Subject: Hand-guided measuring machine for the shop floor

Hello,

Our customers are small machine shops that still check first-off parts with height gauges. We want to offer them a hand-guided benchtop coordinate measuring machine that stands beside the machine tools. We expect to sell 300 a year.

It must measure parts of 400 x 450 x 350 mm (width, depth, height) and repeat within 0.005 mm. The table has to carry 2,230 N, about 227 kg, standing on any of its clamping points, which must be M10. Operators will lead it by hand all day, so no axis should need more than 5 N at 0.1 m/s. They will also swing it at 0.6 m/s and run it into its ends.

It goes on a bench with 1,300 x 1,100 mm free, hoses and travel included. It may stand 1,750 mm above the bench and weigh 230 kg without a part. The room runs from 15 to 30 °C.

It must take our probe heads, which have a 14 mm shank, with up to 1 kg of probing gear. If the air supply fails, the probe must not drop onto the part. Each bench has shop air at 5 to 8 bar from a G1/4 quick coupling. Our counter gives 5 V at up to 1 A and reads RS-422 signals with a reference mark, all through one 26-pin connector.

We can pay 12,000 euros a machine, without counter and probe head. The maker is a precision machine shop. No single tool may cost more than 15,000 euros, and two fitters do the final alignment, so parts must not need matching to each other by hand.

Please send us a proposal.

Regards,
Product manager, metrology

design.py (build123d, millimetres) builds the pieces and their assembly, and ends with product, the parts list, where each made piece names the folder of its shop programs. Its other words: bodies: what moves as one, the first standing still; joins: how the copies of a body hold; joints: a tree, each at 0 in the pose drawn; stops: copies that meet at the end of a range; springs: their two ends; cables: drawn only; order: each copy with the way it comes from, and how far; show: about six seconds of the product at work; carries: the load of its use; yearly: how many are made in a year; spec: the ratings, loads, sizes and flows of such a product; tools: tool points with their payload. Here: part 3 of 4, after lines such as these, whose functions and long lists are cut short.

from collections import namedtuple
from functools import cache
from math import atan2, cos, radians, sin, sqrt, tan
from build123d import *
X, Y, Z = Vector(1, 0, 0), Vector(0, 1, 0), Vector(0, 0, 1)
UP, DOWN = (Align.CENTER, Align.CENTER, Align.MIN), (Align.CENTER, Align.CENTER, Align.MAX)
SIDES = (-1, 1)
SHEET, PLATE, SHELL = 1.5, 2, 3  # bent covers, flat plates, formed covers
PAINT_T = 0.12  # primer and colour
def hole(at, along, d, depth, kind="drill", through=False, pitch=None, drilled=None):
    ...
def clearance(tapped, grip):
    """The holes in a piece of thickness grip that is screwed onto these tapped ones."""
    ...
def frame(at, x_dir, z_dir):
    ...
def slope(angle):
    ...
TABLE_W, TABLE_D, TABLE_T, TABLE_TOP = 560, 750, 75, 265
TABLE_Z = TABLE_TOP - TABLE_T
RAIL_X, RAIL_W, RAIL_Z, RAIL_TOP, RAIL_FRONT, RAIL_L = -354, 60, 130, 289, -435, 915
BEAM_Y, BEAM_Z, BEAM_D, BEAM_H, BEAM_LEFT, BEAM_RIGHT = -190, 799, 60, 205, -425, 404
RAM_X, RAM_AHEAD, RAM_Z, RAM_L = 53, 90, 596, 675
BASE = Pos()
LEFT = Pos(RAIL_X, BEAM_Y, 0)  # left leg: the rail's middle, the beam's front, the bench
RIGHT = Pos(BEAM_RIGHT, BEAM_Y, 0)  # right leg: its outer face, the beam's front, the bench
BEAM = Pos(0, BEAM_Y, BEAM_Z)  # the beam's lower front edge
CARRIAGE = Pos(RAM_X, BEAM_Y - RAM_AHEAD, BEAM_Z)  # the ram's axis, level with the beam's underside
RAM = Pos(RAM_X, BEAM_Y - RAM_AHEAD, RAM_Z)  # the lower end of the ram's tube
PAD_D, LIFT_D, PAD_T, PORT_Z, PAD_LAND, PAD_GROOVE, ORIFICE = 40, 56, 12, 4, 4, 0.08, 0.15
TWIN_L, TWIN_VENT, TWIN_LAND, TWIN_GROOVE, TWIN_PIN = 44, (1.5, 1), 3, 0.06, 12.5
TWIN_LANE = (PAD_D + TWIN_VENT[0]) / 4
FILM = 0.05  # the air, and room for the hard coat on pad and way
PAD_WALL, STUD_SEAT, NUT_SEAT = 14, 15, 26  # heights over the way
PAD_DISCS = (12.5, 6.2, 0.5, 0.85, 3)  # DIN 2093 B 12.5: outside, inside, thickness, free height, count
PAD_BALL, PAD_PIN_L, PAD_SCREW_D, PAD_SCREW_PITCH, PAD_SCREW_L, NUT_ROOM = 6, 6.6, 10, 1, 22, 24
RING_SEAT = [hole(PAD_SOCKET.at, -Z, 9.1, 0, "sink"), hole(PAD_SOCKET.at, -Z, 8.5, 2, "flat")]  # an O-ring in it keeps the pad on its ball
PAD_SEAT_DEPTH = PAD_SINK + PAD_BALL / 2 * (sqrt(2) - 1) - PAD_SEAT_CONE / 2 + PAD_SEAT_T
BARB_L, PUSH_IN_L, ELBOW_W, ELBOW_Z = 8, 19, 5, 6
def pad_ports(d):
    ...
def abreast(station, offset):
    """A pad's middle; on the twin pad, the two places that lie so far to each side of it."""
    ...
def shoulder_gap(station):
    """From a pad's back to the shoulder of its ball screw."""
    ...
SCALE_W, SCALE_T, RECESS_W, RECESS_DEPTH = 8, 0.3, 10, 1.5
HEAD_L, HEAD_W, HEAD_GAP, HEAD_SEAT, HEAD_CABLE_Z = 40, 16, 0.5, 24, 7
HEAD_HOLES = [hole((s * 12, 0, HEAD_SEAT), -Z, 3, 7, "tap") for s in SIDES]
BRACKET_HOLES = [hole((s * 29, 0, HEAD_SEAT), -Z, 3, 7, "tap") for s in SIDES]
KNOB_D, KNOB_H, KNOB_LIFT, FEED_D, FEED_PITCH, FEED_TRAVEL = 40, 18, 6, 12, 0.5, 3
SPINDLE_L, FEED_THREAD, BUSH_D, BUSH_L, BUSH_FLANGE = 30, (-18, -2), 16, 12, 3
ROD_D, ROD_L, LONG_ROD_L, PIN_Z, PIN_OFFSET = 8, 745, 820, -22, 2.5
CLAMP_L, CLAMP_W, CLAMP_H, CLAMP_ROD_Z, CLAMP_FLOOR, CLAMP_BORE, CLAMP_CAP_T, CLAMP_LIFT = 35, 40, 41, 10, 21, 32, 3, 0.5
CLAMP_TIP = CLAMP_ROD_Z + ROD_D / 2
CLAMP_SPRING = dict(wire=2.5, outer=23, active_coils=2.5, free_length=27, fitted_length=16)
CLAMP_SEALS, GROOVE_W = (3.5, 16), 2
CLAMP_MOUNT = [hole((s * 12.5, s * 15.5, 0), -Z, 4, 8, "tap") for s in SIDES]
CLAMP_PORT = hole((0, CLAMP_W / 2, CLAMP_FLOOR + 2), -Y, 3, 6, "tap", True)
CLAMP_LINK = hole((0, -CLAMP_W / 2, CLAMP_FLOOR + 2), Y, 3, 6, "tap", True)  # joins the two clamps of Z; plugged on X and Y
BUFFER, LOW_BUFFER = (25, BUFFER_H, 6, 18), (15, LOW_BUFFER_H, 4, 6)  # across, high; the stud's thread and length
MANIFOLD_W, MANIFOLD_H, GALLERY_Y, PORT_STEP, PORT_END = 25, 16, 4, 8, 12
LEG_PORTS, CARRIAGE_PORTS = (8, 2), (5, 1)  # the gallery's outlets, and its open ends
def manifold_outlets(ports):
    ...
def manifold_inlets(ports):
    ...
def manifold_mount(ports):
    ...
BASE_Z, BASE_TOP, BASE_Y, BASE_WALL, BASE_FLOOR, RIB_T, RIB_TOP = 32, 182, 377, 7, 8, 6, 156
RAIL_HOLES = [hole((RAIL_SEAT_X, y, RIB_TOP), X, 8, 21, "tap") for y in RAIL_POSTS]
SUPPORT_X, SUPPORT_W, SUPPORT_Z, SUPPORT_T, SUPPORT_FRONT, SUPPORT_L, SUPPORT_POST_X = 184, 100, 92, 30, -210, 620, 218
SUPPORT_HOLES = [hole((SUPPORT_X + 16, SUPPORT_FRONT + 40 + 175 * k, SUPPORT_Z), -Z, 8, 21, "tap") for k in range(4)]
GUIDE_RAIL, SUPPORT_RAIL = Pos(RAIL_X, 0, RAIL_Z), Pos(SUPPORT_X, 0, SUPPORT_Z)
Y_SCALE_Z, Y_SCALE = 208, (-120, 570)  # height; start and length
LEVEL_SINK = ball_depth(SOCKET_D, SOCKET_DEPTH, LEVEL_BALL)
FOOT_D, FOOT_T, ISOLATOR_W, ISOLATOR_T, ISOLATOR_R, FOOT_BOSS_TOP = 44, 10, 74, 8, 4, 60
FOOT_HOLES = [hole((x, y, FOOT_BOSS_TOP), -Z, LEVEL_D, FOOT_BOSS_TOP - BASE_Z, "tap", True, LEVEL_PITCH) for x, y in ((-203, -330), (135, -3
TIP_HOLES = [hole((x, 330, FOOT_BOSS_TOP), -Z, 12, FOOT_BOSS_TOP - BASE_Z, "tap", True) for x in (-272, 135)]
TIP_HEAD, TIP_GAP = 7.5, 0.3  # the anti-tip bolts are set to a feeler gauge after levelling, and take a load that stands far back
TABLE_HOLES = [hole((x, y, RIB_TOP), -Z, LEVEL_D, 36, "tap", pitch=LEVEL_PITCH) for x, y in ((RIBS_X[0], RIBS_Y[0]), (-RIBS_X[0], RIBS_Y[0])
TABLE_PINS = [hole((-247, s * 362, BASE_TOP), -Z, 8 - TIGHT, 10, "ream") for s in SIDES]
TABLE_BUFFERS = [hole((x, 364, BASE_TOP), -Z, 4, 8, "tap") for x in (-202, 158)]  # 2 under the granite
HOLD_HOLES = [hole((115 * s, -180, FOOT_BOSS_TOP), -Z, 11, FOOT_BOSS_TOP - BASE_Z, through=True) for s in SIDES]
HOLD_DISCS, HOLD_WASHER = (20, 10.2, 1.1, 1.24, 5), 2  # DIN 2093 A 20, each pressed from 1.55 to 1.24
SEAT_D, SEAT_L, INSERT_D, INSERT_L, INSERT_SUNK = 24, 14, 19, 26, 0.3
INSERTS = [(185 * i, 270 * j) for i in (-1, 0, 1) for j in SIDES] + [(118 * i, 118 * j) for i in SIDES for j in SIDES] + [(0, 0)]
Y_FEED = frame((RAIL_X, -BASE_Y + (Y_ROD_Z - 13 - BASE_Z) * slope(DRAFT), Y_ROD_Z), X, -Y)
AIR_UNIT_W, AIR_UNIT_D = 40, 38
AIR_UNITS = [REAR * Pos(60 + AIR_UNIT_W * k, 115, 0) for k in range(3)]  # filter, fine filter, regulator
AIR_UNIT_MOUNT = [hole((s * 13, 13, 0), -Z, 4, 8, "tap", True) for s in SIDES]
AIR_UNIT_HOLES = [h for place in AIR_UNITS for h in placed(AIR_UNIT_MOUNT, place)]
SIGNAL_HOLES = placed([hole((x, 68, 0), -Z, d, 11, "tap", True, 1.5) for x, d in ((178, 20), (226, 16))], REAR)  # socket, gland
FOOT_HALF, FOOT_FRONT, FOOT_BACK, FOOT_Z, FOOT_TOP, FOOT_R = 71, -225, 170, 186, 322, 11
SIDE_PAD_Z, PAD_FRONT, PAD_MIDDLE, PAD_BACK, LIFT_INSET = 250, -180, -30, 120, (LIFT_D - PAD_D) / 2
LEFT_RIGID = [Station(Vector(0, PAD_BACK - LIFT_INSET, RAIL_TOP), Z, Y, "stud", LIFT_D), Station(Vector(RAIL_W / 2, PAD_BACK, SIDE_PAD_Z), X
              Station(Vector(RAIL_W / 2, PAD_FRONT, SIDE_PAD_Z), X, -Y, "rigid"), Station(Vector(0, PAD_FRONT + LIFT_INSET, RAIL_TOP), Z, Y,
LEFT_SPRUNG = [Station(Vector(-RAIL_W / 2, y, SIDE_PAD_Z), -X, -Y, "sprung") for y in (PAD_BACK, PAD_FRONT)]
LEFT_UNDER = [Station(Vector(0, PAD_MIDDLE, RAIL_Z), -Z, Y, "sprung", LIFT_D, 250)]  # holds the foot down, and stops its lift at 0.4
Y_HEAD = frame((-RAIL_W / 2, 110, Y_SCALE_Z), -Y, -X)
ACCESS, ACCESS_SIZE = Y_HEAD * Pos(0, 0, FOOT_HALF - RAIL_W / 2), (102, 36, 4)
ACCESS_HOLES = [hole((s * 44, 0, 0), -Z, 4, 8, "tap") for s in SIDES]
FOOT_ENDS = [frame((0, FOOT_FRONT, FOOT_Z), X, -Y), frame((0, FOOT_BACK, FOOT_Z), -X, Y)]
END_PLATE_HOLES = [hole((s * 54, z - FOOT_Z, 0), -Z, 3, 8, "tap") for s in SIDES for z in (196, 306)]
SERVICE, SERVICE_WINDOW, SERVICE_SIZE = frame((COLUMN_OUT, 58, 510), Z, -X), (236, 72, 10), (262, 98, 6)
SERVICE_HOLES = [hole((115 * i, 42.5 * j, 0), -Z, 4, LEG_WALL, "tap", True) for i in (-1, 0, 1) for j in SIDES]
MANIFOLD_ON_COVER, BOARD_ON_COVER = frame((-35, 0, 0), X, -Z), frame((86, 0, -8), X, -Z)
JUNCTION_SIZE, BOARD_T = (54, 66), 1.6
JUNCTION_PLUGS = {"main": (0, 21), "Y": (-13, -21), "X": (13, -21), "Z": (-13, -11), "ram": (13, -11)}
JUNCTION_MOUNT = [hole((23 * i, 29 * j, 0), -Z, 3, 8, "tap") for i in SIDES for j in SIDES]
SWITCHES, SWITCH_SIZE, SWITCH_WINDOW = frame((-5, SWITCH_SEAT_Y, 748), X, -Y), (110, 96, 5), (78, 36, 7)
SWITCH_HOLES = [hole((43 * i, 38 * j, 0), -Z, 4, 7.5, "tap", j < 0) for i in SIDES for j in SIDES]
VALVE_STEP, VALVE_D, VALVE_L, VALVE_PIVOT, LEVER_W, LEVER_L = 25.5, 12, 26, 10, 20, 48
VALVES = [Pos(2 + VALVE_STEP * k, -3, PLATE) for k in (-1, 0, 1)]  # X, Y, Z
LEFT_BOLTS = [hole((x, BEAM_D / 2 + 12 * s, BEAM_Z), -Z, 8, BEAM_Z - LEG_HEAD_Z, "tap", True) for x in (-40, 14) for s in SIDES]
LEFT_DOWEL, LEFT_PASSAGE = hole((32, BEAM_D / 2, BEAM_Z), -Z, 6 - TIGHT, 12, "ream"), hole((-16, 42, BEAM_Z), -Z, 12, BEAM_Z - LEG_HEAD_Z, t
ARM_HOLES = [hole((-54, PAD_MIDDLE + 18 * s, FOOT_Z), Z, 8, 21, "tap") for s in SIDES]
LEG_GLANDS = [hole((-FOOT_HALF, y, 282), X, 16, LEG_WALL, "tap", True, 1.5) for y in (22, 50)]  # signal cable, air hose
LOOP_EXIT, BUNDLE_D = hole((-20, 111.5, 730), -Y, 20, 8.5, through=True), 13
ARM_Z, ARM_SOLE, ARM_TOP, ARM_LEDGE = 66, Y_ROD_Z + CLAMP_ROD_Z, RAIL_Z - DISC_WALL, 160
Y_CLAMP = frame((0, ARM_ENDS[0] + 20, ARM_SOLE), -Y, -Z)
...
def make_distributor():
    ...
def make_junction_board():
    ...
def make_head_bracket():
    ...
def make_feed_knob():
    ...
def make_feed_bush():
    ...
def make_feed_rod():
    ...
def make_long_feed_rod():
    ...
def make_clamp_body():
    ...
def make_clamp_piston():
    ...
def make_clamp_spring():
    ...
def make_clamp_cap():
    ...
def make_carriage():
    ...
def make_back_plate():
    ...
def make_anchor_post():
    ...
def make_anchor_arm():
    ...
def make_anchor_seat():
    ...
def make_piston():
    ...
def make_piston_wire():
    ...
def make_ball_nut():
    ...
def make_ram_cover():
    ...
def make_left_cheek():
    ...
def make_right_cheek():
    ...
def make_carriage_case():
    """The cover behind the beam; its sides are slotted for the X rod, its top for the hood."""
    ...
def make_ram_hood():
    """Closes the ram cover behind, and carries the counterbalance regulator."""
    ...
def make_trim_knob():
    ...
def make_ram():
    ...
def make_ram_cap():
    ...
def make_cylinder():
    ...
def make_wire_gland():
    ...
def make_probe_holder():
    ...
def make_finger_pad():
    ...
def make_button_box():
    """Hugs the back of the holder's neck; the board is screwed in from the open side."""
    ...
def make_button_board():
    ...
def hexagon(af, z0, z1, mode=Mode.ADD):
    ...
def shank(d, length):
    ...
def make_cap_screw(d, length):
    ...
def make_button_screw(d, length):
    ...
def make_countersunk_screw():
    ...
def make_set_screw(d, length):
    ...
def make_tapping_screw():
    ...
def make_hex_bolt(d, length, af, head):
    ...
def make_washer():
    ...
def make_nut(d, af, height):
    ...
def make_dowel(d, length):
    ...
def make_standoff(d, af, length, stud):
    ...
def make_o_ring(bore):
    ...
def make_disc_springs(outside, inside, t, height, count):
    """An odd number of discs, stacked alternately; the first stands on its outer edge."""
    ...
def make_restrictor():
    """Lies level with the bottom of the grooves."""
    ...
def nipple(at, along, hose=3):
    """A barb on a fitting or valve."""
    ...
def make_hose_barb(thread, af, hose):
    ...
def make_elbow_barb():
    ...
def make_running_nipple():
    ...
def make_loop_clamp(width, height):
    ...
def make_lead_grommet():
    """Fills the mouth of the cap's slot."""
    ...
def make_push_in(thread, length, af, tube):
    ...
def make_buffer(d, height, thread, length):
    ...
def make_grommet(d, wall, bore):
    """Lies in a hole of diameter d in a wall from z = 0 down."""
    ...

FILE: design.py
@cache
def make_hole_plug():
    return turned([(6.5, -7), (7.2, -5), (7.2, 0), (8.5, 0), (8.5, 0.5), (7, 1)], [hole((0, 0, -7), Z, 11.5, 6.5, "flat")])


@cache
def make_cable_gland():
    with BuildPart() as gland:
        revolve(section([(8, -8), (8, 3.5), (7.6, 3.5), (7.6, 5.5), (10.6, 5.5), (10.6, 19), (7.6, 25, 12)]), Axis.Z)
        hexagon(19, 0, 3.5)
        Cylinder(5, 60, mode=Mode.SUBTRACT)
    return gland.part


@cache
def make_scale(length):
    with BuildPart() as tape:
        Box(length, SCALE_W, SCALE_T, align=UP)
    return tape.part


# ================================================================ bought units
@cache
def make_read_head():
    with BuildPart() as head:
        extrude(rounded((HEAD_L, HEAD_W, 3), Plane.XY.offset(HEAD_GAP)), amount=HEAD_SEAT - HEAD_GAP)
        with Locations(Plane((HEAD_L / 2, 0, HEAD_CABLE_Z), z_dir=X)):
            Cylinder(2.5, 3, align=UP)
        drill([h._replace(kind="flat") for h in HEAD_HOLES])
    return head.part


@cache
def make_lock_valve():
    with BuildPart() as valve:
        revolve(section([(VALVE_D / 2, -VALVE_L), (VALVE_D / 2, 0), (9, 0), (9, 1.5), (8, 2.5)]), Axis.Z)
        block(-3, 3, -3, 3, 2.5, VALVE_PIVOT)
        with Locations(Plane((0, 0, VALVE_PIVOT), z_dir=X)):
            Cylinder(4, 6)
            Cylinder(1.5, LEVER_W - 4)
        for s in SIDES:
            nipple((0, 3 * s, -VALVE_L), -Z)
    return valve.part


@cache
def make_lock_lever():
    with BuildPart() as lever:
        with BuildSketch(Plane.XY.offset(VALVE_PIVOT - 3)):
            with Locations((0, 6.5 - LEVER_L / 2)):
                SlotOverall(LEVER_L, LEVER_W, rotation=90)
        extrude(amount=6)
        fillet(lever.faces().sort_by(Axis.Z)[-1].edges(), 2)
        block(-3.2, 3.2, -4.5, 10, 0, 2 * VALVE_PIVOT, Mode.SUBTRACT)
        with Locations(Plane((0, 0, VALVE_PIVOT), z_dir=X)):
            Cylinder(1.53, LEVER_W, mode=Mode.SUBTRACT)
    return lever.part


def make_safety_valve():
    length, width, height = SAFETY_SIZE
    with BuildPart() as valve:
        extrude(rounded((length, width, 2)), amount=height)
        for s in SIDES:
            nipple((s * length / 2, 0, height / 2), s * X)  # the Z line
            nipple((s * 6, -width / 2, height / 2), -Y, 4)  # the counterbalance line, its pilot
        add(Pos(*SAFETY_SCREW, height + 10) * make_set_screw(4, 12))  # sets its spring
        add(Pos(*SAFETY_SCREW, height) * make_nut(3.5, 7, 3))
        drill(clearance(SAFETY_MOUNT, height))
    return valve.part


@cache
def make_damper():
    front = -DAMPER_STROKE - DAMPER_BUTTON[1]
    back = front - DAMPER_L
    return turned([(6, back), (DAMPER_D / 2, back + 1), (DAMPER_D / 2, front - 1), (6, front)], [hole((0, 0, front), -Z, 4.04, DAMPER_STROKE + 10, "flat")])


@cache
def make_damper_plunger():
    r, length = DAMPER_BUTTON[0] / 2, DAMPER_BUTTON[1]
    return turned([(2, -DAMPER_STROKE - length - 8), (2, -length), (r, -length), (r, -0.5), (r - 0.5, 0)])


def make_trim_regulator():
    with BuildPart() as regulator:
        extrude(rounded((TRIM_BODY, TRIM_BODY, 5)), amount=-TRIM_BODY)
        Cylinder(TRIM_NECK / 2, 15, align=UP)
        for s in SIDES:
            nipple((8 * s, -TRIM_BODY / 2, -24), -Y, 3 + (s > 0))
        drill([hole((0, 0, 15), -Z, 8.1, 20, "flat"), hole((0, 0, -5), -Z, 12.2, 3.2, "flat")])
    return regulator.part


def make_trim_spindle():
    start, end = TRIM_KNOB[0] + 8, TRIM_KNOB[0] + 22
    with BuildPart() as spindle:
        revolve(section([(6, -8.1), (6, -5.1), (4, -5.1), (4, start), (2.98, start), (2.98, end)]), Axis.Z)
        block(TRIM_FLAT, 3, -3, 3, start + 2, end, Mode.SUBTRACT)
    return spindle.part


def air_unit_block():
    block(-AIR_UNIT_W / 2, AIR_UNIT_W / 2, -20, 20, 0, AIR_UNIT_D)
    drill([*clearance(AIR_UNIT_MOUNT, AIR_UNIT_D), hole((AIR_UNIT_W / 2, 0, AIR_UNIT_D / 2), -X, 13.16, AIR_UNIT_W, through=True)])  # G1/4 ports


@cache
def make_air_filter():
    with BuildPart() as unit:
        air_unit_block()
        add(Plane((0, -20, AIR_UNIT_D / 2), z_dir=-Y) * turned([(18, 0), (18, 8), (16, 8), (16, 55), (6, 65, 10), (6, 72), (3, 72), (3, 80)]))
    return unit.part


def make_supply_regulator():
    with BuildPart() as unit:
        air_unit_block()
        add(Plane((0, 20, AIR_UNIT_D / 2), z_dir=Y) * turned([(14, 0), (14, 16), (17, 16), (16, 44), (13, 47, 3)]))
        drill([hole((0, -4, AIR_UNIT_D), -Z, 9.73, 16, "flat")])  # G1/8 for the gauge
    return unit.part


def make_gauge():
    with BuildPart() as gauge:
        revolve(section([(4.865, -8), (4.865, 0), (6, 0), (6, 8), (19.5, 8), (19.5, 34)]), Axis.Z)
        block(-7, 7, -7, 7, 0, 8)
        drill([hole((0, 0, 34), -Z, 36, 3, "flat")])
        extrude(outline([(1.5, -3), (-1.5, -3), (-5, 14)], Plane.XY.offset(31)), amount=1)
    return gauge.part


def make_air_inlet():
    with BuildPart() as plug:
        revolve(section([(6.58, -8), (6.58, 0), (6, 0), (6, 12), (4.7, 13), (4.7, 16), (6, 17), (6, 19), (5, 20), (5, 26)]), Axis.Z)
        hexagon(17, 0, 6)
        Cylinder(3.6, 60, mode=Mode.SUBTRACT)
    return plug.part


def make_signal_socket():
    with BuildPart() as socket:
        revolve(section([(10, -12), (10, 0), (13.5, 0), (13.5, 22)]), Axis.Z)
        hexagon(30, 0, 5)
        drill([hole((0, 0, 22), -Z, 23, 8, "flat")])
        with Locations((0, 0, 14)):
            for r, count in ((2, 3), (5.5, 9), (9, 14)):
                with PolarLocations(r, count):
                    Cylinder(0.5, 6, align=UP)
    return socket.part


def make_probe_head():
    r, stem, catch = PROBE_D / 2, SHANK_D / 2 - 0.02, PLUNGER_HOLE.at.Z + HOLDER_L
    with BuildPart() as head:
        revolve(section([(10, -PROBE_MOUNT_H - 5), (10, -PROBE_MOUNT_H), (r, -PROBE_MOUNT_H), (r, -2), (r - 2, 0), (stem, 0), (stem, catch - 1), (stem - 1, catch),
                         (stem, catch + 1), (stem, SHANK_L - 1), (stem - 1, SHANK_L)]), Axis.Z)
        with Locations(Plane((1 - r, 0, -6), z_dir=-X)):  # outlet of its lead
            Cylinder(2.5, 4, align=UP)
    return head.part


def make_probe_body():
    r, top = PROBE_D / 2, -PROBE_MOUNT_H - 0.03
    with BuildPart() as body:
        revolve(section([(0, PROBE_PIVOT - r), (r, PROBE_PIVOT, r), (r, -21), (r - 1, -21), (r - 1, -18), (r, -18), (r, top)]), Axis.Z)
        drill([hole((0, 0, top), -Z, 20.04, 5.1, "flat")])
        with Locations(Plane((0, 0, PROBE_PIVOT), z_dir=X)):
            Cylinder(14.1, 16, mode=Mode.SUBTRACT)
        block(-8, 8, -r, 8, PROBE_PIVOT - r, PROBE_PIVOT + 8, Mode.SUBTRACT)  # the swivel's slot
        with Locations(Plane((0, 0, PROBE_PIVOT), z_dir=X)):
            Cylinder(3, 18)
    return body.part


def make_probe_swivel():
    with BuildPart() as swivel:
        with Locations(Plane.YZ):
            Cylinder(14, 15.96)
        revolve(section([(5, -PROBE_NOSE), (7.8, 4 - PROBE_NOSE), (7.8, -5)]), Axis.Z)
        drill([hole((-8, 0, 0), X, 6.04, 16, through=True), hole((0, 0, -PROBE_NOSE), Z, 2, 4, "flat")])  # M2 stylus thread
    return swivel.part


def make_stylus():
    with BuildPart() as stylus:
        revolve(section([(0.5, RUBY_D / 2 - STYLUS_L), (0.75, -4), (1.5, -3), (1.5, 0), (1, 0), (1, 3)]), Axis.Z)
        with Locations((0, 0, RUBY_D / 2 - STYLUS_L)):
            Sphere(RUBY_D / 2)
    return stylus.part


def make_probe_socket():
    return turned([(4, -8), (4, 0), (5, 0), (5, 3)], [hole((0, 0, 3), -Z, 6, 7, "flat")])


def make_probe_plug():
    return turned([(3, -4), (3, 3), (4.8, 3), (4.8, 14), (3, 21)], [hole((0, 0, 21), -Z, 2.6, 4, "flat")])


def make_clamping_lever():
    with BuildPart() as lever:
        revolve(section([*shank(5, 16), (2.5, 0), (5, 0), (5, 4), (6, 5), (6, 11), (4, 13, 2)]), Axis.Z)
        extrude(outline([(3, 7), (32, 11, 1), (32, 15, 1), (3, 12)], Plane.XZ), amount=2.5, both=True)
    return lever.part


def make_spring_plunger():
    with BuildPart() as plunger:
        revolve(section([(0, 0), (1.5, 1.5, 1.5), (1.5, 2), (2.4, 2), (3, 2.6), (3, 26)]), Axis.Z)
        hexagon(3, 23, 26, Mode.SUBTRACT)
    return plunger.part


@cache
def make_tact_switch():
    with BuildPart() as switch:
        Box(6, 6, 3.5, align=UP)
        Cylinder(1.75, 9.5, align=UP)
    return switch.part


# ================================================================ where the copies go, by the unit that they belong to
def seats(place, holes, grip=0):
    """The places of what goes into these holes, grip before their mouths."""
    return [place * Plane(h.at - h.along * grip, z_dir=-h.along).location for h in holes]


def over(places, z):
    return [place * Pos(0, 0, z) for place in places]


def pads(mounts=("rigid", "sprung", "stud", "twin"), z=FILM, sizes=(PAD_D, LIFT_D), apart=0, gap=False):
    """Places z over the way, and with gap so much higher as a screw's shoulder stands off its pad; on the twin pad two, if they lie apart."""
    return {unit: [link * frame(at + s.normal * (z + gap * shoulder_gap(s)), s.gallery, s.normal) for s in chain if s.mount in mounts and s.d in sizes for at in abreast(s, apart)]
            for unit, (link, chain) in CHAINS.items()}


def by_axis(frames, unit, *offsets):
    return {f"{axis} {unit}": [place * offset for offset in offsets or [Pos()]] for axis, place in frames.items()}


CHAINS = {"left rigid": (LEFT, LEFT_RIGID), "left sprung": (LEFT, LEFT_SPRUNG), "left under": (LEFT, LEFT_UNDER),
          "right rigid": (RIGHT, RIGHT_RIGID), "right sprung": (RIGHT, RIGHT_SPRUNG),
          "X rigid": (CARRIAGE, X_RIGID), "X sprung": (CARRIAGE, X_SPRUNG), "Z rigid": (CARRIAGE, Z_RIGID), "Z sprung": (CARRIAGE, Z_SPRUNG)}
PORTS = {unit: [port for pad, s in zip(chain, CHAINS[unit][1]) for port in seats(pad, pad_ports(s.d))] for unit, chain in pads().items()}
ROUND, SCREWED = ("rigid", "sprung", "stud"), ("rigid", "sprung", "twin")
FEEDS = {"X": BEAM * X_FEED, "Y": Y_FEED, "Z": CARRIAGE * Z_FEED}
KNOBS = {axis: place * Pos(0, 0, KNOB_LIFT) for axis, place in FEEDS.items()}
CLAMPS = {"X": CARRIAGE * X_CLAMP, "Y": LEFT * Y_CLAMP, "Z": CAP * Z_CLAMP, "upper Z": CAP * UPPER_CLAMP}
HEADS = {"X": CARRIAGE * X_HEAD, "Y": LEFT * Y_HEAD, "Z": CARRIAGE * Z_HEAD}
LOCKS = {axis: LEFT * SWITCHES * valve for axis, valve in zip("XYZ", VALVES)}
MANIFOLD, JUNCTION = LEFT * SERVICE * MANIFOLD_ON_COVER, LEFT * SERVICE * BOARD_ON_COVER
SWIVEL = PROBE * Pos(0, 0, PROBE_PIVOT)
REGULATOR_OUT = AIR_UNITS[2] * frame((AIR_UNIT_W / 2, 0, AIR_UNIT_D / 2), Y, X)
PISTON = CARRIAGE * Pos(0, 0, PISTON_Z)
CASE_BACK, CASE_ROOF = seats(CARRIAGE, CASE_HOLES), seats(CARRIAGE, CASE_TOP_HOLES)
UNDER_BASE = [[frame((h.at.X, h.at.Y, BASE_Z), X, -Z) for h in holes] for holes in (FOOT_HOLES, TIP_HOLES, HOLD_HOLES)]
TIE_X, TIE_Y = -40, 150  # where the Z loop is clamped to the deck

PLACES = {
    "Levelling screw": {"feet": [Pos(h.at.X, h.at.Y, ISOLATOR_T + FOOT_T - LEVEL_SINK) for h in FOOT_HOLES],
                        "table": [frame((h.at.X, h.at.Y, TABLE_Z + LEVEL_SINK), X, -Z) for h in TABLE_HOLES]},
    "Levelling nut": {"feet": UNDER_BASE[0], "table": seats(BASE, TABLE_HOLES)},
    "Foot disc": {"feet": [Pos(h.at.X, h.at.Y, ISOLATOR_T) for h in FOOT_HOLES]},

    "Isolation pad": {"feet": [Pos(h.at.X, h.at.Y, 0) for h in FOOT_HOLES]},
    "Anti-tip bolt": {"feet": [frame((h.at.X, h.at.Y, TIP_GAP + TIP_HEAD), X, -Z) for h in TIP_HOLES]},
    "Anti-tip nut": {"feet": UNDER_BASE[1]},
    "Table buffer": {"table": seats(BASE, TABLE_BUFFERS)},
    "Table insert": {"table": [Pos(x, y, TABLE_TOP - INSERT_SUNK) for x, y in INSERTS] + [frame((h.at.X, h.at.Y, TABLE_Z + INSERT_SUNK), X, -Z) for h in HOLD_HOLES]},
    "Table seat": {unit: [Pos(h.at.X, h.at.Y, TABLE_Z) for h in holes] for unit, holes in (("bonded", TABLE_HOLES[:1]), ("sliding", TABLE_HOLES[1:]))},
    "Table washer": {"table": UNDER_BASE[2]},
    "Table springs": {"table": over(UNDER_BASE[2], HOLD_WASHER)},
    "Table bolt": {"table": over(UNDER_BASE[2], HOLD_WASHER + HOLD_DISCS[3] * HOLD_DISCS[4])},
    "Table pin": {"table": seats(BASE, TABLE_PINS, -TABLE_PINS[0].depth)},
    "Guide rail screw": {"rails": seats(BASE, RAIL_HOLES, RAIL_W - 9)},
    "Support rail screw": {"rails": seats(BASE, SUPPORT_HOLES, SUPPORT_T - 9)},
    "Air filter": {"air supply": AIR_UNITS[:2]},
    "Running nipple": {"air supply": [unit * frame((AIR_UNIT_W / 2, 0, AIR_UNIT_D / 2), Y, X) for unit in AIR_UNITS[:2]]},
    "Air unit screw": {"air supply": seats(BASE, AIR_UNIT_HOLES, AIR_UNIT_D)},
    "Cable gland": {"air supply": seats(BASE, SIGNAL_HOLES[1:]), "left leg": seats(LEFT, LEG_GLANDS)},
    "Air pad": pads(ROUND, sizes=[PAD_D]),
    "Lifting pad": pads(ROUND, sizes=[LIFT_D]),
    "Twin pad": pads(["twin"]),
    "Air pad face": pads(ROUND, sizes=[PAD_D]),
    "Lifting pad face": pads(ROUND, sizes=[LIFT_D]),
    "Twin pad face": pads(["twin"]),
    "Pad seat": {unit: places[1:] for unit, places in pads(["twin"], FILM + PAD_T - PAD_SEAT_DEPTH, apart=TWIN_PIN).items()},
    "Restrictor": pads(apart=TWIN_LANE),
    "Pad ring": pads(z=FILM + PAD_T - RING_SEAT[1].depth / 2, apart=TWIN_PIN),
    "Port plug": {**{unit: ports[-1:] for unit, ports in PORTS.items()},
                  **by_axis({axis: CLAMPS[axis] for axis in "XY"}, "clamp", *seats(Pos(), [CLAMP_LINK])),
                  **by_axis({"upper Z": CLAMPS["upper Z"]}, "clamp", *seats(Pos(), [CLAMP_PORT]))},
    "Hose barb": {**{unit: ports[:-1] for unit, ports in PORTS.items()},
                  "manifold": seats(MANIFOLD, manifold_outlets(LEG_PORTS)), "distributor": seats(CARRIAGE * DISTRIBUTOR, manifold_outlets(CARRIAGE_PORTS)),
                  **by_axis({axis: CLAMPS[axis] for axis in "XY"}, "clamp", *seats(Pos(), [CLAMP_PORT])),
                  **by_axis({axis: CLAMPS[axis] for axis in ("Z", "upper Z")}, "clamp", *seats(Pos(), [CLAMP_LINK]))},
    "Elbow barb": {"Z clamp": [CLAMPS["Z"] * frame(CLAMP_PORT.at, X, Y)]},
    "Pad screw": pads(SCREWED, FILM + PAD_T, apart=TWIN_PIN, gap=True),
    "Pad nut": pads(SCREWED, NUT_SEAT, apart=TWIN_PIN),
    "Ball stud": pads(["stud"], STUD_SEAT),
    "Disc springs": pads(["sprung"], FILM + PAD_T),
    "Beam bolt": {"left leg": seats(LEFT, LEFT_BOLTS, BEAM_FLANGE), "right leg": seats(RIGHT, RIGHT_BOLTS, BEAM_FLANGE)},
    "Beam dowel": {"left leg": seats(LEFT, [LEFT_DOWEL], -LEFT_DOWEL.depth), "right leg": seats(RIGHT, [RIGHT_DOWEL], -RIGHT_DOWEL.depth)},
    "Hole plug": {"beam": seats(BEAM, KEY_HOLES)},
    "Beam end screw": {"beam": seats(BEAM, BEAM_ENDS[0] + BEAM_ENDS[1], END_T)},
    "Foot end plate": {"foot ends": [LEFT * end for end in FOOT_ENDS]},
    "Small screw": {"foot ends": [p for end in FOOT_ENDS for p in seats(LEFT * end, END_PLATE_HOLES, PLATE)], "track": seats(BEAM, TRACK_HOLES[0] + TRACK_HOLES[1], SHEET),
                    **by_axis(HEADS, "head", *seats(Pos(), HEAD_HOLES, PLATE)), **by_axis(HEADS, "bracket", *seats(Pos(), BRACKET_HOLES, PLATE))},
    "Cover screw": {"switch plate": seats(LEFT * SWITCHES, SWITCH_HOLES, PLATE), "access plate": seats(LEFT * ACCESS, ACCESS_HOLES, PLATE),
                    "service cover": seats(LEFT * SERVICE, SERVICE_HOLES, PLATE), "right leg": seats(RIGHT * RIGHT_BACK, RIGHT_COVER_HOLES, PLATE),
                    "case": over(CASE_BACK, CASE_STANDOFF + SHEET), "hood": over(CASE_ROOF, TOP_STANDOFF + 2 * SHEET) + seats(CARRIAGE, HOOD_HOLES, SHEET)},
    "Cheek screw": {"cheeks": seats(CARRIAGE, CHEEK_HOLES, SHELL + PAINT_T)},
    "Ram cover screw": {"ram cover": seats(CARRIAGE, COVER_HOLES + COVER_TOP_HOLES, SHELL)},
    "Arm screw": {"left leg": seats(LEFT, ARM_HOLES, FOOT_Z - ARM_LEDGE)},
    "Damper": {"left leg": [LEFT * tip for tip in DAMPER_TIPS]},
    "Damper plunger": {"left leg": [LEFT * tip for tip in DAMPER_TIPS]},
    "Damper nut": {"left leg": seats(LEFT, DAMPER_SEATS)},
    "Manifold screw": {"manifold": [MANIFOLD * frame(h.at - Z * PLATE, X, -Z) for h in manifold_mount(LEG_PORTS)],
                       "distributor": seats(CARRIAGE * DISTRIBUTOR, manifold_mount(CARRIAGE_PORTS), MANIFOLD_H) + seats(CARRIAGE * SAFETY, SAFETY_MOUNT, SAFETY_SIZE[2])},
    "Manifold nut": {"manifold": seats(MANIFOLD, manifold_mount(LEG_PORTS), MANIFOLD_H)},
    "Branch fitting": {"manifold": seats(MANIFOLD, manifold_inlets(LEG_PORTS)[1:]), "distributor": seats(CARRIAGE * DISTRIBUTOR, manifold_inlets(CARRIAGE_PORTS))},
    "Board standoff": {"junction": seats(JUNCTION, JUNCTION_MOUNT, -8)},
    "Board screw": {"junction": seats(JUNCTION, JUNCTION_MOUNT, BOARD_T), "service cover": [JUNCTION * frame(h.at - Z * (8 + PLATE), X, -Z) for h in JUNCTION_MOUNT]},
    "Lock valve": {"switch plate": [*LOCKS.values()]},
    "Lock valve nut": {"switch plate": [place * frame((0, 0, -PLATE), Y, -Z) for place in LOCKS.values()]},
    "Lock lever": by_axis(LOCKS, "lock"),
    "Read head": by_axis(HEADS, "head"),
    "Head bracket": by_axis(HEADS, "bracket"),
    "Feed bush": by_axis(FEEDS, "bush"),
    "Black feed knob": by_axis({axis: KNOBS[axis] for axis in "XZ"}, "feed"),
    "Feed rod": by_axis({axis: KNOBS[axis] for axis in "YZ"}, "feed", Pos(0, 0, -SPINDLE_L)),
    "Feed pin": by_axis(KNOBS, "feed", frame((PIN_OFFSET, -7, PIN_Z), X, Y)),
    "Clamp body": by_axis(CLAMPS, "clamp"),
    "Clamp cap": by_axis(CLAMPS, "clamp", Pos(0, 0, CLAMP_H)),
    "Clamp spring": by_axis(CLAMPS, "clamp", Pos(0, 0, CLAMP_H - CLAMP_SPRING["fitted_length"])),
    "Clamp screw": by_axis(CLAMPS, "clamp", *seats(Pos(), CLAMP_MOUNT, CLAMP_H + CLAMP_CAP_T)),
    "Clamp piston": by_axis(CLAMPS, "jaw", Pos(0, 0, CLAMP_TIP)),
    "Stem seal": by_axis(CLAMPS, "jaw", Pos(0, 0, CLAMP_TIP + CLAMP_SEALS[0])),
    "Piston seal": by_axis(CLAMPS, "jaw", Pos(0, 0, CLAMP_TIP + CLAMP_SEALS[1])),
    "Wire nut": {"counterbalance": [CARRIAGE * Pos(0, 0, BALL_NUT_Z + BALL_NUT_SECTION[-1][1]), PISTON]},
    "Buffer": {"carriage": seats(CARRIAGE, X_BUFFERS)},
    "Ram buffer": {"carriage": seats(CARRIAGE, [HOUSING_BUFFER]), "ram cap": seats(CAP, [CAP_BUFFER])},
    "Back plate screw": {"carriage": seats(CARRIAGE, PLATE_HOLES, PLATE_T)},
    "Post screw": {"carriage": seats(CARRIAGE, POST_HOLES, POST_W)},
    "Anchor screw": {"carriage": seats(CARRIAGE, ANCHOR_MOUNT, ANCHOR_T)},
    "Anchor dowel": {"carriage": seats(CARRIAGE, ANCHOR_DOWELS, -ANCHOR_DOWELS[0].depth)},
    "Long standoff": {"case": CASE_BACK},
    "Short standoff": {"case": CASE_ROOF},
    "Ram screw": {"ram cap": seats(RAM, RAM_ENDS[1], CAP_H - 12), "holder": seats(RAM, RAM_ENDS[0], HOLDER_H - 8)},
    "Button box screw": {"buttons": seats(RAM, BUTTON_BOX_HOLES, BUTTONS.position.Y + BUTTON_TOP - NECK_D / 2)},
    "Button board screw": {"buttons": [RAM * BUTTONS * frame((x, y, 0), X, -Z) for x, y in BUTTON_BOARD_HOLES]},
    "Button": {"buttons": [RAM * BUTTONS * Pos(BUTTON_STEP * k, BUTTON_Y, BOARD_T) for k in (-1, 0, 1)]},
}


def spots(name):
    return [place for places in PLACES[name].values() for place in places]


if __name__ == "__main__":
    assembly = Compound(children=[
        BASE * make_base(),  # Base-1
        GUIDE_RAIL * make_guide_rail(),  # Guide rail-1
        SUPPORT_RAIL * make_support_rail(),  # Support rail-1
        *[place * make_cap_screw(8, 70) for place in spots("Guide rail screw")],  # Guide rail screw
        *[place * make_cap_screw(8, 40) for place in spots("Support rail screw")],  # Support rail screw
        frame((RAIL_X - RAIL_W / 2 + RECESS_DEPTH, Y_SCALE[0] + Y_SCALE[1] / 2, Y_SCALE_Z), Y, -X) * make_scale(Y_SCALE[1]),  # Y scale-1
        *[place * make_levelling_screw() for place in spots("Levelling screw")],  # Levelling screw
        *[place * make_nut(16, 24, 8) for place in spots("Levelling nut")],  # Levelling nut
        *[place * make_foot_disc() for place in spots("Foot disc")],  # Foot disc
        *[place * make_isolation_pad() for place in spots("Isolation pad")],  # Isolation pad
        *[place * make_hex_bolt(12, 50, 18, TIP_HEAD) for place in spots("Anti-tip bolt")],  # Anti-tip bolt
        *[place * make_nut(12, 18, 10.8) for place in spots("Anti-tip nut")],  # Anti-tip nut
        Pos(0, 0, TABLE_Z) * make_table(),  # Table-1
        *[place * make_table_insert() for place in spots("Table insert")],  # Table insert
        *[place * make_table_seat() for place in spots("Table seat")],  # Table seat
        *[place * make_washer() for place in spots("Table washer")],  # Table washer
        *[place * make_disc_springs(*HOLD_DISCS) for place in spots("Table springs")],  # Table springs
        *[place * make_hex_bolt(10, 180, 16, 6.4) for place in spots("Table bolt")],  # Table bolt
        *[place * make_dowel(8, 24) for place in spots("Table pin")],  # Table pin
        *[place * make_buffer(*LOW_BUFFER) for place in spots("Table buffer")],  # Table buffer
        *[place * make_running_nipple() for place in spots("Running nipple")],  # Running nipple
        *[place * make_air_filter() for place in spots("Air filter")],  # Air filter
        AIR_UNITS[2] * make_supply_regulator(),  # Supply regulator-1
        AIR_UNITS[2] * Pos(0, -4, AIR_UNIT_D) * make_gauge(),  # Gauge-1
        AIR_UNITS[0] * frame((-AIR_UNIT_W / 2, 0, AIR_UNIT_D / 2), Y, -X) * make_air_inlet(),  # Air inlet-1
        REGULATOR_OUT * make_push_in(13.16, 8, 17, 6),  # Outlet fitting-1
        *[place * make_cap_screw(4, 45) for place in spots("Air unit screw")],  # Air unit screw
        seats(BASE, SIGNAL_HOLES)[0] * make_signal_socket(),  # Signal socket-1
        *[place * make_cable_gland() for place in spots("Cable gland")],  # Cable gland

        *[place * make_air_pad() for place in spots("Air pad")],  # Air pad
        *[place * make_lifting_pad() for place in spots("Lifting pad")],  # Lifting pad
        spots("Twin pad")[0] * make_twin_pad(),  # Twin pad-1
        *[place * make_air_pad_face() for place in spots("Air pad face")],  # Air pad face
        *[place * make_lifting_pad_face() for place in spots("Lifting pad face")],  # Lifting pad face
        spots("Twin pad face")[0] * make_twin_pad_face(),  # Twin pad face-1
        spots("Pad seat")[0] * make_pad_seat(),  # Pad seat-1
        *[place * make_o_ring(PAD_BALL) for place in spots("Pad ring")],  # Pad ring
        *[place * make_restrictor() for place in spots("Restrictor")],  # Restrictor
        *[place * make_set_screw(3, 4) for place in spots("Port plug")],  # Port plug
        *[place * make_hose_barb(3, 4.5, 3) for place in spots("Hose barb")],  # Hose barb
        spots("Elbow barb")[0] * make_elbow_barb(),  # Elbow barb-1
        *[place * make_pad_screw() for place in spots("Pad screw")],  # Pad screw
        *[place * make_nut(PAD_SCREW_D, 16, 5) for place in spots("Pad nut")],  # Pad nut
        *[place * make_ball_stud() for place in spots("Ball stud")],  # Ball stud
        *[place * make_disc_springs(*PAD_DISCS) for place in spots("Disc springs")],  # Disc springs

        LEFT * make_left_leg(),  # Left leg-1
        RIGHT * make_right_leg(),  # Right leg-1
        BEAM * make_beam(),  # Beam-1
        *[place * make_cap_screw(8, 35) for place in spots("Beam bolt")],  # Beam bolt
        *[place * make_dowel(6, 20) for place in spots("Beam dowel")],  # Beam dowel
        *[place * make_hole_plug() for place in spots("Hole plug")],  # Hole plug
        BEAM * make_left_beam_end(),  # Left beam end-1
        BEAM * make_right_beam_end(),  # Right beam end-1
        *[place * make_button_screw(5, 16) for place in spots("Beam end screw")],  # Beam end screw
        BEAM * make_cable_track(),  # Cable track-1
        BEAM * frame((-270, TRACK_Y, TRACK_Z + SHEET), Y, Z) * make_loop_clamp(*LOOP_CLAMPS["X"]),  # Track clamp-1
        BEAM * frame((X_SCALE[0] + X_SCALE[1] / 2, BEAM_D - RECESS_DEPTH, X_SCALE_Z), X, Y) * make_scale(X_SCALE[1]),  # X scale-1
        BEAM * frame(((BEAM_LEFT + BEAM_RIGHT) / 2, BEAM_D - COVER_STEP[1], X_SCALE_Z), X, Y) * make_scale_cover(),  # Scale cover-1
        *[place * make_foot_end_plate() for place in spots("Foot end plate")],  # Foot end plate
        LEFT * ACCESS * make_access_plate(),  # Access plate-1
        LEFT * SERVICE * make_service_cover(),  # Service cover-1
        LEFT * SWITCHES * make_switch_plate(),  # Switch plate-1
        RIGHT * RIGHT_BACK * make_right_leg_cover(),  # Right leg cover-1
        *[place * make_button_screw(3, 8) for place in spots("Small screw")],  # Small screw
        *[place * make_button_screw(4, 8) for place in spots("Cover screw")],  # Cover screw
        *[place * make_lock_valve() for place in spots("Lock valve")],  # Lock valve
        *[place * make_nut(VALVE_D, 18, 6) for place in spots("Lock valve nut")],  # Lock valve nut
        *[place * make_lock_lever() for place in spots("Lock lever")],  # Lock lever
        MANIFOLD * make_manifold(),  # Manifold-1
        seats(MANIFOLD, manifold_inlets(LEG_PORTS))[0] * make_push_in(6, 5, 12, 6),  # Main fitting-1
        *[place * make_push_in(6, 5, 11, 4) for place in spots("Branch fitting")],  # Branch fitting
        *[place * make_button_screw(4, 25) for place in spots("Manifold screw")],  # Manifold screw
        *[place * make_nut(4, 7, 3.2) for place in spots("Manifold nut")],  # Manifold nut
        JUNCTION * make_junction_board(),  # Junction board-1
        *[place * make_standoff(3, 5.5, 8, 0) for place in spots("Board standoff")],  # Board standoff
        *[place * make_button_screw(3, 5) for place in spots("Board screw")],  # Board screw
        seats(LEFT, [LOOP_EXIT])[0] * make_grommet(LOOP_EXIT.d, LOOP_EXIT.depth, BUNDLE_D),  # Leg grommet-1
        LEFT * make_clamp_arm(),  # Clamp arm-1
        *[place * make_cap_screw(8, 45) for place in spots("Arm screw")],  # Arm screw
        *[place * make_damper() for place in spots("Damper")],  # Damper
        *[place * make_damper_plunger() for place in spots("Damper plunger")],  # Damper plunger
        *[place * make_nut(DAMPER_D, 21, 7) for place in spots("Damper nut")],  # Damper nut
        *[place * make_buffer(*BUFFER) for place in spots("Buffer")],  # Buffer

        *[place * make_read_head() for place in spots("Read head")],  # Read head
        *[place * make_head_bracket() for place in spots("Head bracket")],  # Head bracket
        *[place * make_feed_bush() for place in spots("Feed bush")],  # Feed bush
        KNOBS["Y"] * make_feed_knob(),  # Bright feed knob-1
        *[place * make_feed_knob() for place in spots("Black feed knob")],  # Black feed knob
        KNOBS["X"] * Pos(0, 0, -SPINDLE_L) * make_long_feed_rod(),  # Long feed rod-1
        *[place * make_feed_rod() for place in spots("Feed rod")],  # Feed rod
        *[place * make_dowel(2, 14) for place in spots("Feed pin")],  # Feed pin
        *[place * make_clamp_body() for place in spots("Clamp body")],  # Clamp body
        *[place * make_clamp_piston() for place in spots("Clamp piston")],  # Clamp piston
        *[place * make_o_ring(5.5) for place in spots("Stem seal")],  # Stem seal
        *[place * make_o_ring(29) for place in spots("Piston seal")],  # Piston seal
        *[place * make_clamp_spring() for place in spots("Clamp spring")],  # Clamp spring
        *[place * make_clamp_cap() for place in spots("Clamp cap")],  # Clamp cap
        *[place * make_cap_screw(4, 50) for place in spots("Clamp screw")],  # Clamp screw

        CARRIAGE * make_carriage(),  # Carriage-1
        CARRIAGE * BACK * make_back_plate(),  # Back plate-1
        *[place * make_cap_screw(6, 25) for place in spots("Back plate screw")],  # Back plate screw
        CARRIAGE * DISTRIBUTOR * make_distributor(),  # Distributor-1
        CARRIAGE * SAFETY * make_safety_valve(),  # Safety valve-1
        CARRIAGE * POST * make_anchor_post(),  # Anchor post-1
        *[place * make_cap_screw(6, 35) for place in spots("Post screw")],  # Post screw
        CARRIAGE * ANCHOR * make_anchor_arm(),  # Anchor arm-1
        *[place * make_cap_screw(5, 25) for place in spots("Anchor screw")],  # Anchor screw
        *[place * make_dowel(3, 16) for place in spots("Anchor dowel")],  # Anchor dowel
        CARRIAGE * Pos(0, 0, FLOAT_Z) * make_anchor_seat(),  # Anchor seat-1
        PISTON * make_piston(),  # Counterbalance piston-1
        PISTON * Pos(0, 0, -WIRE_SEAT) * make_piston_wire(),  # Piston wire-1
        CARRIAGE * Pos(0, 0, BALL_NUT_Z) * make_ball_nut(),  # Ball nut-1
        *[place * make_nut(WIRE_D, 5.5, 2.4) for place in spots("Wire nut")],  # Wire nut
        CARRIAGE * Pos(TIE_X, TIE_Y, DECK_TOP) * make_loop_clamp(*LOOP_CLAMPS["Z"]),  # Deck clamp-1
        *[place * make_buffer(*LOW_BUFFER) for place in spots("Ram buffer")],  # Ram buffer
        *[place * make_standoff(4, 7, CASE_STANDOFF, 6) for place in spots("Long standoff")],  # Long standoff
        *[place * make_standoff(4, 7, TOP_STANDOFF, 6) for place in spots("Short standoff")],  # Short standoff
        CARRIAGE * make_carriage_case(),  # Carriage case-1
        CARRIAGE * frame((CASE_GROMMET[0], CASE_Y, CASE_GROMMET[1]), X, Y) * make_grommet(CASE_GROMMET[2], SHEET, BUNDLE_D),  # Case grommet-1
        CARRIAGE * make_ram_hood(),  # Ram hood-1
        CARRIAGE * TRIM * make_trim_regulator(),  # Trim regulator-1
        CARRIAGE * TRIM * make_trim_spindle(),  # Trim spindle-1
        CARRIAGE * TRIM * Pos(0, 0, SHEET) * make_nut(TRIM_NECK, 30, 10),  # Trim nut-1
        CARRIAGE * TRIM * make_trim_knob(),  # Trim knob-1
        CARRIAGE * TRIM * frame((TRIM_FLAT + TRIM_SCREW_L, 0, TRIM_SCREW_HOLE.at.Z), Y, X) * make_set_screw(4, TRIM_SCREW_L),  # Trim knob screw-1
        CARRIAGE * make_left_cheek(),  # Left cheek-1
        CARRIAGE * make_right_cheek(),  # Right cheek-1
        *[place * make_button_screw(4, 10) for place in spots("Cheek screw")],  # Cheek screw
        CARRIAGE * make_ram_cover(),  # Ram cover-1
        *[place * make_countersunk_screw() for place in spots("Ram cover screw")],  # Ram cover screw

        RAM * make_ram(),  # Ram-1
        RAM * Z_TAPE * make_scale(Z_SCALE[1]),  # Z scale-1
        CAP * make_ram_cap(),  # Ram cap-1
        CAP * Pos(0, 0, CYLINDER_SEAT) * make_cylinder(),  # Counterbalance cylinder-1
        CAP * Pos(0, 0, CAP_H) * make_wire_gland(),  # Wire gland-1
        seats(CAP, [CAP_PORT])[0] * make_hose_barb(5, 7, 4),  # Cylinder barb-1

        CAP * frame(DIAGONALS[3] * RAM_FLATS / 2 + Z * CAP_SLOT[2] / 2, Z, DIAGONALS[3]) * make_lead_grommet(),  # Lead grommet-1
        RAM * make_probe_holder(),  # Probe holder-1
        *[place * make_cap_screw(4, 30) for place in spots("Ram screw")],  # Ram screw
        seats(RAM, [FINGER_HOLE])[0] * make_finger_pad(),  # Finger pad-1
        RAM * frame((SHANK_D / 2 - 0.02 + 16, 0, LEVER_HOLE.at.Z), -Y, X) * make_clamping_lever(),  # Clamping lever-1
        RAM * frame((PLUNGER_TIP, 0, PLUNGER_HOLE.at.Z), Y, X) * make_spring_plunger(),  # Spring plunger-1
        seats(RAM, [SOCKET_HOLE])[0] * make_probe_socket(),  # Probe socket-1
        seats(RAM, [SOCKET_HOLE])[0] * make_probe_plug(),  # Probe plug-1
        RAM * BUTTONS * make_button_box(),  # Button box-1
        RAM * BUTTONS * make_button_board(),  # Button board-1
        *[place * make_tact_switch() for place in spots("Button")],  # Button
        *[place * make_tapping_screw() for place in spots("Button board screw")],  # Button board screw
        *[place * make_button_screw(3, 25) for place in spots("Button box screw")],  # Button box screw
        PROBE * make_probe_head(),  # Probe head-1
        PROBE * make_probe_body(),  # Probe body-1
        SWIVEL * make_probe_swivel(),  # Probe swivel-1
        SWIVEL * Pos(0, 0, -PROBE_NOSE) * make_stylus(),  # Stylus-1
    ])


HOSE_D, WIDE_HOSE_D, MAIN_HOSE_D, LEAD_D, HEAD_LEAD_D, MAIN_CABLE_D = 3, 4, 6, 3, 3.5, 8
BEND = 3.3  # radius, in diameters
AIR, WIRE = "#3f7fc4 plastic", "black rubber"


def numbers(vector):
    return [round(v, 4) + 0 for v in vector]


def run(body, place, *corners):
    """Corners (x, y, z) or (x, y, z, radius) of a line that is fast to a body."""
    return [(body, (place * Pos(*c[:3])).position, c[3] if len(c) > 3 else 0) for c in corners]


def mouth(body, place, length=BARB_L):
    return run(body, place, (0, 0, length))


def line(d, finish, *runs):
    """Straight from corner to corner, each corner rounded."""
    corners = [corner for part in runs for corner in part]
    ways = [(b[1] - a[1]).normalized() for a, b in zip(corners, corners[1:])]
    through = [(*corners[0][:2], ways[0])]
    for (body, at, radius), before, after in zip(corners[1:], ways, ways[1:]):
        reach = (radius or BEND * d) * slope(before.get_angle(after) / 2)
        for point, way in ((at - before * reach, before), (at + after * reach, after)):
            if (point - through[-1][1]).length > 1:
                through.append((body, point, way))
    through[-1:] = [through[-1]] * ((corners[-1][1] - through[-1][1]).length > 1) + [(*corners[-1][:2], ways[-1])]
    return {"d": d, "finish": finish, "through": [[body, numbers(at), numbers(way)] for body, at, way in through]}


def hose(*runs):
    return line(HOSE_D, AIR, *runs)


def lead(*runs):
    return line(LEAD_D, WIRE, *runs)


def head_lead(*runs):
    return line(HEAD_LEAD_D, WIRE, *runs)


def in_leg(*corners):
    return run("bridge", LEFT, *corners)


def in_carriage(*corners):
    return run("carriage", CARRIAGE, *corners)


def port(unit, k):
    return mouth("bridge" if unit.startswith(("left", "right")) else "carriage", PORTS[unit][k])


def chain(unit, place, *links):
    """The hoses from each pad to the next."""
    return [hose(port(unit, 2 * k + 1), run(port(unit, 0)[0][0], place, *corners), port(unit, 2 * k + 2)) for k, corners in enumerate(links)]


def outlet(unit, k, length):
    """Out of a manifold's barb, and so far straight on."""
    return run("bridge" if unit == "manifold" else "carriage", PLACES["Hose barb"][unit][k], (0, 0, BARB_L), (0, 0, BARB_L + length))


def valve_port(axis, side, length):
    """The inlet (-1) or outlet (1) of a lock valve."""
    return run("bridge", LOCKS[axis], (0, 3 * side, -VALVE_L - BARB_L), (0, 3 * side, -VALVE_L - BARB_L - length))


def board_plug(name, length):
    return run("bridge", JUNCTION, (*JUNCTION_PLUGS[name], BOARD_T), (*JUNCTION_PLUGS[name], BOARD_T + length))


def button_plug(name):
    return run("ram", RAM * BUTTONS, (*BUTTON_PLUGS[name], 0))


def head_outlet(body, axis, length):
    return run(body, HEADS[axis], (HEAD_L / 2 + 3, 0, HEAD_CABLE_Z), (HEAD_L / 2 + 3 + length, 0, HEAD_CABLE_Z))


def clamp_port(body, axis, length):
    return run(body, PLACES["Hose barb"][f"{axis} clamp"][0], (0, 0, BARB_L + length), (0, 0, BARB_L))


def x_loop(column, row, d=HOSE_D):
    """One of six lines that leave the leg, lie side by side on the track, roll over and enter the carriage case."""
    x, z, y = LOOP_EXIT.at.X + 4 * column, LOOP_EXIT.at.Z + 2 * row, TRACK_Y - 8 * column + 2 * row
    low, high = BEAM_Z + TRACK_Z + SHEET + d / 2 + 0.1, BEAM_Z + CASE_GROMMET[1] + 2 * row
    radius = (high - low) / 2
    return (in_leg((x, 84 - 2 * row, z), (x, 136 - 2 * row, z), (x, 136 - 2 * row, 798 + 2 * row), (x, y, 798 + 2 * row), (50, y, low), (LOOP_X, y, low, radius))
            + run("carriage", LEFT, (LOOP_X, y, high, radius), (RAM_X - RAIL_X + CASE_GROMMET[0] + 4 * column, y, high))
            + in_carriage((CASE_GROMMET[0] + 4 * column, 214 + 4 * column, high - BEAM_Z)))


def z_loop(lane, fixed, moving):
    """One of three lines that pass under the clamp on the deck, stand in a loop under the hood and come down to the ram's cap."""
    radius, x, z = (Vector(fixed) - Vector(moving)).length / 2, TIE_X + 4.5 * lane, DECK_TOP + LOOP_CLAMPS["Z"][1] / 2
    clamped = [(x, TIE_Y + 32, z), *[(x, TIE_Y - 14, z)] * (x != fixed[0])]
    return in_carriage(*clamped, (*fixed, z), (*fixed, LOOP_Z, radius)) + run("ram", CARRIAGE, (*moving, LOOP_Z, radius))


def to_right_leg(unit, side):
    x, z = RIGHT_PASSAGE.at.X + 2 * side, BEAM_Z + 40 + 2 * side
    return (in_leg(*[(LEFT_PASSAGE.at.X - 2 * side, LEFT_PASSAGE.at.Y, height) for height in (715, z)])
            + run("bridge", RIGHT, (x, RIGHT_PASSAGE.at.Y, z), (x, JAW_PAD.Y, PORTS[unit][0].position.Z)) + port(unit, 0))


def bench_loop(gland, d, offset):
    """Lies in a loop on the bench at the left, and rises to a gland in the foot."""
    y = BEAM_Y + gland.at.Y
    return (run("base", BASE, (-400, 520 + offset, d / 2, 80), (-610 - offset, 500 + offset, d / 2, 120), (-720 - offset, 150 - offset, d / 2, 70 + offset),
                (-500 - offset, 190 - offset, d / 2, 60))
            + run("bridge", BASE, (-476, y, 130, 80), (-476, y, gland.at.Z)))


LOOP_X, LOOP_Z, OVER_DECK = 535, 644, 245
SIDE_GAP, TOP_GAP, FRONT_GAP, BACK_GAP = RAIL_W / 2 + PORT_Z, RAIL_TOP + PORT_Z, RAM_AHEAD - PORT_Z, BEAM_BACK + PORT_Z
PAST_PADS, UNDER_DECK, CORNER, RAM_SIDE = 134, 214, 60.9, (57.3, 3.6)
SAFETY_Y, SAFETY_Z = SAFETY.position.Y + SAFETY_SIZE[2] / 2, SAFETY.position.Z
PILOT = [run("carriage", CARRIAGE * SAFETY, *[(6 * s, -SAFETY_SIZE[1] / 2 - BARB_L - rise, SAFETY_SIZE[2] / 2) for rise in (0, 20)]) for s in SIDES]
TRIM_PORTS = [run("carriage", CARRIAGE * TRIM, (8 * s, -TRIM_BODY / 2 - BARB_L, -24), (8 * s, OVER_DECK + 2 * s - TRIM.position.Z, -24)) for s in SIDES]
ELBOW_WAY = tuple((Z_CLAMP * Pos(CLAMP_PORT.at + Y * ELBOW_Z)).position)[:2]
CAP_WAY = [(-r / sqrt(2), r / sqrt(2)) for r in (25, 61, 66.5)]  # in the ram, and where hose and lead rise beside its cap

HOSES = [
    line(MAIN_HOSE_D, WIRE, run("base", REGULATOR_OUT, (0, 0, PUSH_IN_L - 14), (0, 0, 60, 40)), run("base", BASE, (-290, 500, 40, 60)), bench_loop(LEG_GLANDS[1], MAIN_HOSE_D, 0),
         in_leg((-44, 50, 282), (-44, 50, 370), (-61, 54, 400)), mouth("bridge", seats(MANIFOLD, manifold_inlets(LEG_PORTS))[0], PUSH_IN_L - 14)),
    # the pads of both legs, and the lock valves
    hose(outlet("manifold", 0, 45), in_leg((0, 54, TOP_GAP)), port("left rigid", 0)),
    *chain("left rigid", LEFT, [(0, 160, TOP_GAP), (37, 160, 296), (SIDE_GAP, 160, SIDE_PAD_Z)], [], [(SIDE_GAP, -219, SIDE_PAD_Z), (37, -219, 296), (0, -219, TOP_GAP)]),
    *[hose(outlet("manifold", k, length), valve_port(axis, -1, 19.5)[::-1]) for k, length, axis in ((1, 67.5, "Z"), (2, 42, "Y"), (4, 23, "X"))],
    hose(outlet("manifold", 3, 33), in_leg((-12, 54, 660)), to_right_leg("right rigid", -1)),
    hose(outlet("manifold", 5, 10), in_leg((-35, 32, 487), (-38, 39, 340), (-38, 39, 297), (-38, 160, 297), (-SIDE_GAP, 160, SIDE_PAD_Z)), port("left sprung", 0)),
    *chain("left sprung", LEFT, []),
    hose(outlet("manifold", 6, 10), in_leg((-35, 24, 495), (-40, 31, 340), (-40, 31, 205), (-38.5, -105, 205), (-38.5, -105, RAIL_Z - PORT_Z), (0, -105, RAIL_Z - PORT_Z)),
         port("left under", 0)),
    hose(outlet("manifold", 7, 10), in_leg((-35, 54, 640)), to_right_leg("right sprung", 1)),
    # on to the carriage: the pads round the beam and the ram
    line(WIDE_HOSE_D, AIR, run("bridge", PLACES["Branch fitting"]["manifold"][0], (0, 0, PUSH_IN_L - 14), (0, 0, 34)), in_leg((-28, 64, 549), (-28, 64, 630), (-38, 74, 670)), x_loop(-1, 1, WIDE_HOSE_D),
         in_carriage((-66, 212, SAFETY_Z), (-66, SAFETY_Y, SAFETY_Z)), mouth("carriage", PLACES["Branch fitting"]["distributor"][0], PUSH_IN_L - 14)),
    hose(outlet("distributor", 0, 11), in_carriage((-16, 211, BEAM_H + PORT_Z), (-16, MID_Y, BEAM_H + PORT_Z)), port("X rigid", 0)),
    *chain("X rigid", CARRIAGE, [(-PAST_PADS, MID_Y, BEAM_H + PORT_Z), (-PAST_PADS, FRONT_GAP, UNDER_DECK), (-UPPER_PAD[0], FRONT_GAP, UNDER_DECK)],
           [(-UPPER_PAD[0], FRONT_GAP, LOWER_PAD_Z)], [(UPPER_PAD[0], FRONT_GAP, LOWER_PAD_Z)],
           [(UPPER_PAD[0], FRONT_GAP, UNDER_DECK), (PAST_PADS, FRONT_GAP, UNDER_DECK), (PAST_PADS, MID_Y, BEAM_H + PORT_Z)]),
    hose(outlet("distributor", 4, 11), in_carriage((16, 211, UNDER_DECK), (16, BACK_GAP, UNDER_DECK), (UPPER_PAD[0], BACK_GAP, UNDER_DECK)), port("X sprung", 0)),
    *chain("X sprung", CARRIAGE, [(UPPER_PAD[0], BACK_GAP, 120), (52, 157, 60), (52, 157, -7), (52, MID_Y, -PORT_Z)], [(-45, MID_Y, -PORT_Z), (-45, 157, -7), (-45, BACK_GAP, LOWER_PAD_Z)],
           [(39, BACK_GAP, LOWER_PAD_Z), (39, BACK_GAP, 62), (-70, BACK_GAP, 62), (-70, BACK_GAP, UPPER_PAD[1])]),
    hose(outlet("distributor", 1, 16), in_carriage((-28, 216, OVER_DECK), (-62, 130, OVER_DECK), (-66, 110, 300), (-RAM_SIDE[0], -RAM_SIDE[1], 304),
                                                   (-RAM_SIDE[0], -RAM_SIDE[1], TIERS[1])), port("Z rigid", 0)),
    hose(outlet("distributor", 3, 11), in_carriage((-22, 200, OVER_DECK), (-55, 125, OVER_DECK), (-RAM_SIDE[0], 105, 294), (-RAM_SIDE[0], RAM_SIDE[1], 294),
                                                   (-RAM_SIDE[0], RAM_SIDE[1], TIERS[1])), port("Z sprung", 0)),
    *[link for s, unit in zip(SIDES, ("Z rigid", "Z sprung")) for link in chain(
        unit, CARRIAGE, [(0, s * CORNER, TIERS[1], 14)], [(RAM_SIDE[0], s * RAM_SIDE[1], z) for z in TIERS[::-1]], [(0, s * CORNER, TIERS[0], 14)])],
    # each lock valve works its rod clamp, that of Z through the safety valve
    hose(valve_port("Y", 1, 30), in_leg((-3, 68, 430), (-54, 36, 370), (-54, 36, ARM_SOLE - CLAMP_PORT.at.Z)), clamp_port("bridge", "Y", 26)),
    hose(valve_port("X", 1, 28), in_leg((-28.5, 62.5, 700), (-24, 86, 700)), x_loop(-1, -1), in_carriage((10, 208, 76), (20, 199, 115)), clamp_port("carriage", "X", 25)),
    hose(valve_port("Z", 1, 30), in_leg((22.5, 64.5, 700), (-16, 86, 690)), x_loop(1, -1), in_carriage((120, 222, 92), (120, SAFETY_Y, SAFETY_Z)),
         run("carriage", CARRIAGE * SAFETY, (SAFETY_SIZE[0] / 2 + BARB_L, 0, SAFETY_SIZE[2] / 2))),
    hose(run("carriage", CARRIAGE * SAFETY, *[(-SAFETY_SIZE[0] / 2 - BARB_L - reach, 0, SAFETY_SIZE[2] / 2) for reach in (0, 20)]),
         in_carriage((40, 190, 200), (10, 196, OVER_DECK - 7)), z_loop(1, (-12, 114), ELBOW_WAY), run("ram", spots("Elbow barb")[0], (-ELBOW_W / 2 - BARB_L, 0, ELBOW_Z))),
    hose(clamp_port("ram", "Z", 12)[::-1], clamp_port("ram", "upper Z", 12)),
    # counterbalance: regulator, the safety valve's pilot, cylinder
    hose(outlet("distributor", 2, 21), in_carriage((30, 215, OVER_DECK - 2), (30, 122, OVER_DECK - 2)), TRIM_PORTS[0][::-1]),
    line(WIDE_HOSE_D, AIR, TRIM_PORTS[1], in_carriage((46, 200, OVER_DECK + 2)), PILOT[1][::-1]),
    line(WIDE_HOSE_D, AIR, PILOT[0], in_carriage((40, 224, OVER_DECK - 16), (0, 222, OVER_DECK - 16), (TIE_X, 198, OVER_DECK - 8)), z_loop(0, (TIE_X, 112), CAP_WAY[1]),
         run("ram", seats(CAP, [CAP_PORT])[0], (0, 0, 22), (0, 0, BARB_L))),
]
